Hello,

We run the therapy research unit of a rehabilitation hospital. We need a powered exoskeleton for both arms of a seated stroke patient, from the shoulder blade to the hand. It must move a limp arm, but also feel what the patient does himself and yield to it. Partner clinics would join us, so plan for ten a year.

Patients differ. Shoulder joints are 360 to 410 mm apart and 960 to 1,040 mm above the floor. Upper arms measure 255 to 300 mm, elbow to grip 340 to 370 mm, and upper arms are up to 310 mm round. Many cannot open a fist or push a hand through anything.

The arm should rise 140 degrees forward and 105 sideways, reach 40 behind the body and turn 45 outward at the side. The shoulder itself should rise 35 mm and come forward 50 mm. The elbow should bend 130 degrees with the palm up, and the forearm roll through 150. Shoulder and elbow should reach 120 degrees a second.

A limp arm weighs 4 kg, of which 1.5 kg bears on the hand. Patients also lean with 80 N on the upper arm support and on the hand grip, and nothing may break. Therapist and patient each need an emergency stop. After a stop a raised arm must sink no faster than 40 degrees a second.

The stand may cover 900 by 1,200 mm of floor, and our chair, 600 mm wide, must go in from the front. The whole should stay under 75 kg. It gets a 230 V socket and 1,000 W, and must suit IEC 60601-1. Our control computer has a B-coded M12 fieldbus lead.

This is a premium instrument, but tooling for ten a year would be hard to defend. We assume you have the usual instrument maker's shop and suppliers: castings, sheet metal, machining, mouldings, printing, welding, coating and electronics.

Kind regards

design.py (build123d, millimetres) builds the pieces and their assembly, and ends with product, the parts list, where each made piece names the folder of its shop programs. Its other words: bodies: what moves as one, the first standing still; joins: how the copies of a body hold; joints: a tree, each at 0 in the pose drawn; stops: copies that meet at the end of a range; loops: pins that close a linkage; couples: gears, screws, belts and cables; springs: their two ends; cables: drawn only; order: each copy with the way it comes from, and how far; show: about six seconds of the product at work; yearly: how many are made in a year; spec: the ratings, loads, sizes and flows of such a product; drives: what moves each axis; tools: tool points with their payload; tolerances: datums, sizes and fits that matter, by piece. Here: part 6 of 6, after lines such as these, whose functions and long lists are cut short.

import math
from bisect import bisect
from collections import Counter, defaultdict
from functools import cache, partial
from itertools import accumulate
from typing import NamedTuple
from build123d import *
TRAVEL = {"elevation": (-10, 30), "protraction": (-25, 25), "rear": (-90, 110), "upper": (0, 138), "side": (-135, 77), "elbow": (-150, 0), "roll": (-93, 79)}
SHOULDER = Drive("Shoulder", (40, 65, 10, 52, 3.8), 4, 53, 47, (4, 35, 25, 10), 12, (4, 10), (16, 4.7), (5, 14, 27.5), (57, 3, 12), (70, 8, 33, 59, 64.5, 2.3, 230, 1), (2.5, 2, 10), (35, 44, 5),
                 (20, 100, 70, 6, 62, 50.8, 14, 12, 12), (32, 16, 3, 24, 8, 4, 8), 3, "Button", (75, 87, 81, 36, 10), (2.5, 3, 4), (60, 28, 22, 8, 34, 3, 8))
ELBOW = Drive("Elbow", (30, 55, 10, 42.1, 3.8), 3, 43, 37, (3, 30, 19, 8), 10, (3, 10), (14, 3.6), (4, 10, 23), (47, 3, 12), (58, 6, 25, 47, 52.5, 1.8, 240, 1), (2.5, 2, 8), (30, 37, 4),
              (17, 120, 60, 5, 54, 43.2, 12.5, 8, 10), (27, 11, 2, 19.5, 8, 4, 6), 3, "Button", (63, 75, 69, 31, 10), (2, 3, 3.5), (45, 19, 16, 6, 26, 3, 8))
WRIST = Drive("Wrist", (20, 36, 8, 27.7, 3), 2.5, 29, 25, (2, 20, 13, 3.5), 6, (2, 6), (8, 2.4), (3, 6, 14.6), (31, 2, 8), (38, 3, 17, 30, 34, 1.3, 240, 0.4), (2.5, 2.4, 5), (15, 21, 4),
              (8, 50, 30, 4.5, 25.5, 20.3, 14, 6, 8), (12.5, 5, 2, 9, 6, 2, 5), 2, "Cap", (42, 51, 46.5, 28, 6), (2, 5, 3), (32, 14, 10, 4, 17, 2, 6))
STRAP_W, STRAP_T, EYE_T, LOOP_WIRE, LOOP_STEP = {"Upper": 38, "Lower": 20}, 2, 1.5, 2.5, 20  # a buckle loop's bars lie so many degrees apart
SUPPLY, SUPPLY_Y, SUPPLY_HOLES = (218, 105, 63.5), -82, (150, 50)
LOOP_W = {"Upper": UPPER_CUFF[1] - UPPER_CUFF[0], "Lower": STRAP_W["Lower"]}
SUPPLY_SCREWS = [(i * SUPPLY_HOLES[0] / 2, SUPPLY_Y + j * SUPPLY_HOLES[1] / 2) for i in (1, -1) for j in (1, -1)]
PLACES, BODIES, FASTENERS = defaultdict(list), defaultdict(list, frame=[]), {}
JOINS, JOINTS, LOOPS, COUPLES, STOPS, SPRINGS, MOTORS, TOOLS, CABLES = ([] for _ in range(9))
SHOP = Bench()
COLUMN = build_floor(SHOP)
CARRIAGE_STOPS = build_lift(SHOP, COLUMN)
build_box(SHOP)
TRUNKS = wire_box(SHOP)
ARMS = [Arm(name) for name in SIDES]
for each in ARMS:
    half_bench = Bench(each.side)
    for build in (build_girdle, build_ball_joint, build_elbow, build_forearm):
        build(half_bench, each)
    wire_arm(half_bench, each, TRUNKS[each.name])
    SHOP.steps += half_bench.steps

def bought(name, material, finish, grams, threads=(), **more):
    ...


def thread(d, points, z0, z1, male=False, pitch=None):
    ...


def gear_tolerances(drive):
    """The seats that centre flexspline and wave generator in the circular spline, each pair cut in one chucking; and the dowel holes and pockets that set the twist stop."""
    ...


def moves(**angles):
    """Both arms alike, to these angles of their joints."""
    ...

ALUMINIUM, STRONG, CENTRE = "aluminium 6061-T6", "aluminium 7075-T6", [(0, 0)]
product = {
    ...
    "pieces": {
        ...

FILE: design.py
        **{f"{which} strap": bought(f"hook-and-loop strap {width} wide, 330 long", "fabric", "black fabric", round(0.3 * width)) for which, width in STRAP_W.items()},
        **{f"{which} loop": bought(f"welded buckle loop for webbing {width} wide, wire {LOOP_WIRE}", "stainless steel 304", "stainless steel", round(0.08 * width + 1.3, 1)) for which, width in LOOP_W.items()},
        "Cuff pad": bought("self-adhesive foam pad 3 x 56", "foam", "black rubber", 4),
        "Cuff lining": bought("self-adhesive foam strip 3 x 30", "foam", "light grey plastic", 2),
        "Power supply": bought("enclosed medical power supply 48 V 1000 W, 21 A, 218 x 105 x 63.5", "aluminium", "aluminium", 1530, thread(4, [(x, y - SUPPLY_Y) for x, y in SUPPLY_SCREWS], 0, 5)),
        "Fused terminals": bought("terminal block with two fast fuses 10 A and one 2 A, 60 V DC", "PA6", "grey plastic", 60),
        "Contactor": bought("safety contactor, 2 NO 20 A DC and a mirror contact, coil 24 V DC", "PA6", "dark grey plastic", 220),
        "Safety relay": bought("emergency stop safety relay, two channels, monitored reset, feedback loop, 24 V DC", "PA6", "yellow plastic", 180),
        "Logic buffer": bought("DC UPS module, 48 V in, 24 V 2 A out, with protected LiFePO4 battery 15 Wh and thermistor", "PA6", "grey plastic", 450),
        "Reset button": bought("push button 16 mm, momentary, 1 NO, 24 V, M16 x 1.5", "PA6", "blue plastic", 12, thread(16, CENTRE, 0, -12, True, 1.5)),
        "Brake chopper": bought("shunt regulator 56 V, 50 W, with resistor", "aluminium", "black paint", 70),
        "Mains inlet": bought("IEC 60320 C14 inlet with switch and fuse 6.3 A, 250 V, snap-in 1.5", "PA6", "black plastic", 25),
        "Fieldbus socket": bought("panel socket M12, B-coded, 5 poles, M16 x 1.5", "brass C360", "nickel", 22, thread(16, CENTRE, 0, -12, True, 1.5)),
        "Cable gland": bought("nylon cable gland M12 x 1.5 for 3.5 to 6.5 mm", "PA6", "black plastic", 4, thread(12, CENTRE, 0, -8, True, 1.5)),
        "Stop station": bought("emergency stop button in a box, latching, 2 NC contacts", "PC", "yellow plastic", 170),
        "Foot stop": bought("emergency stop foot and palm switch, latching, 2 NC contacts", "PC", "yellow plastic", 320),
    },
    "tolerances": {name: bands for drive in (SHOULDER, ELBOW, WRIST) for name, bands in gear_tolerances(drive).items()},
    "bodies": dict(BODIES),
    "joins": JOINS,
    "joints": JOINTS,
    "stops": STOPS,
    "loops": LOOPS,
    "couples": COUPLES,
    "springs": SPRINGS,
    "drives": MOTORS,
    "tools": TOOLS,
    # Rails: 230 V mains, through the inlet's switch and 6.3 A fuse, to the supply; tray and lid each have an earth stud on bare metal.
    #   48 V, 21 A from the supply to the fused terminals. Logic, 24 V, 2 A, from the buffer and its battery; each board makes 12 V and 3.3 V of it.
    #   Motors, 48 V, fused 10 A an arm: through both contactors in series, a pole an arm. Behind the fuses the two rails never meet: each has its own shunt regulator for the braking energy.
    #   Three shoulder axes at rated torque and full speed draw 9.4 A; the controller holds each arm under 10, and both together under 16.
    # Stops: the therapist's and the patient's lie in series, two channels each, on the safety relay (stop leads). It drops both contactors,
    #   watches their mirror contacts, and closes again only on the reset button. The boards stay alive on the buffer, for 20 minutes if the mains fail.
    # Damping: on each board a relay's break contacts short the motor's windings through 2 x 2.2 ohms, unless its processor holds them open.
    #   At a stop, with a plug pulled, a trunk broken or a processor hung, a raised arm with its payload sinks at about 30 degrees a second;
    #   the balance springs carry the girdles.
    # Trunk, one an arm, from board to board: two cores for the motor rail and three returns (0.5 mm2), logic rail, one fieldbus pair from the M12 socket.
    #   All its cores end on the fused terminals, to which a wire brings the arm's switched rail from the second contactor.
    # Each of the 14 motors: three phases (peak 7.5 A at the shoulder, 4 A at the elbow, 1 A at the wrist) by its motor lead, and Hall sensors,
    #   encoder and thermistor by its sensor lead, to its own servo board. Each twin reader: by its lead of six cores (supply and return twice, clock, data) to the same board. No brakes.
    # Cuff sensor: by its lead to the elbow's board. Wrist sensor: by the lead over the wrist cover to the wrist's board.
    "cables": CABLES,
    "order": SHOP.steps,  # the covers go on last, once the trunk is laid and tied; listed with their drives
    "show": [
        {"move": moves(elevation=12, protraction=15, rear=0, upper=95, side=-55, elbow=-30, roll=60), "seconds": 2},
        {"move": moves(elevation=0, protraction=-10, rear=2, upper=105, side=40, elbow=-115, roll=-45), "seconds": 2},
        {"move": moves(elevation=15, protraction=0, rear=-25, upper=100, side=10, elbow=-60, roll=0), "seconds": 1.5},
        {"move": {arm[joint]: 0 for arm in ARMS for joint in TRAVEL}, "seconds": 1.5},
    ],
    "spec": {
        "grams": 57000,  # 31 kg for both arms, and an estimate of 26 kg for the stand with its supply
        "volts": 230,
        "watts": 1000,
        "loads": [{"on": tool["on"], "newtons": 80, "way": [0, 0, -1]} for tool in TOOLS],  # a patient who leans on cuff and grip
    },
}
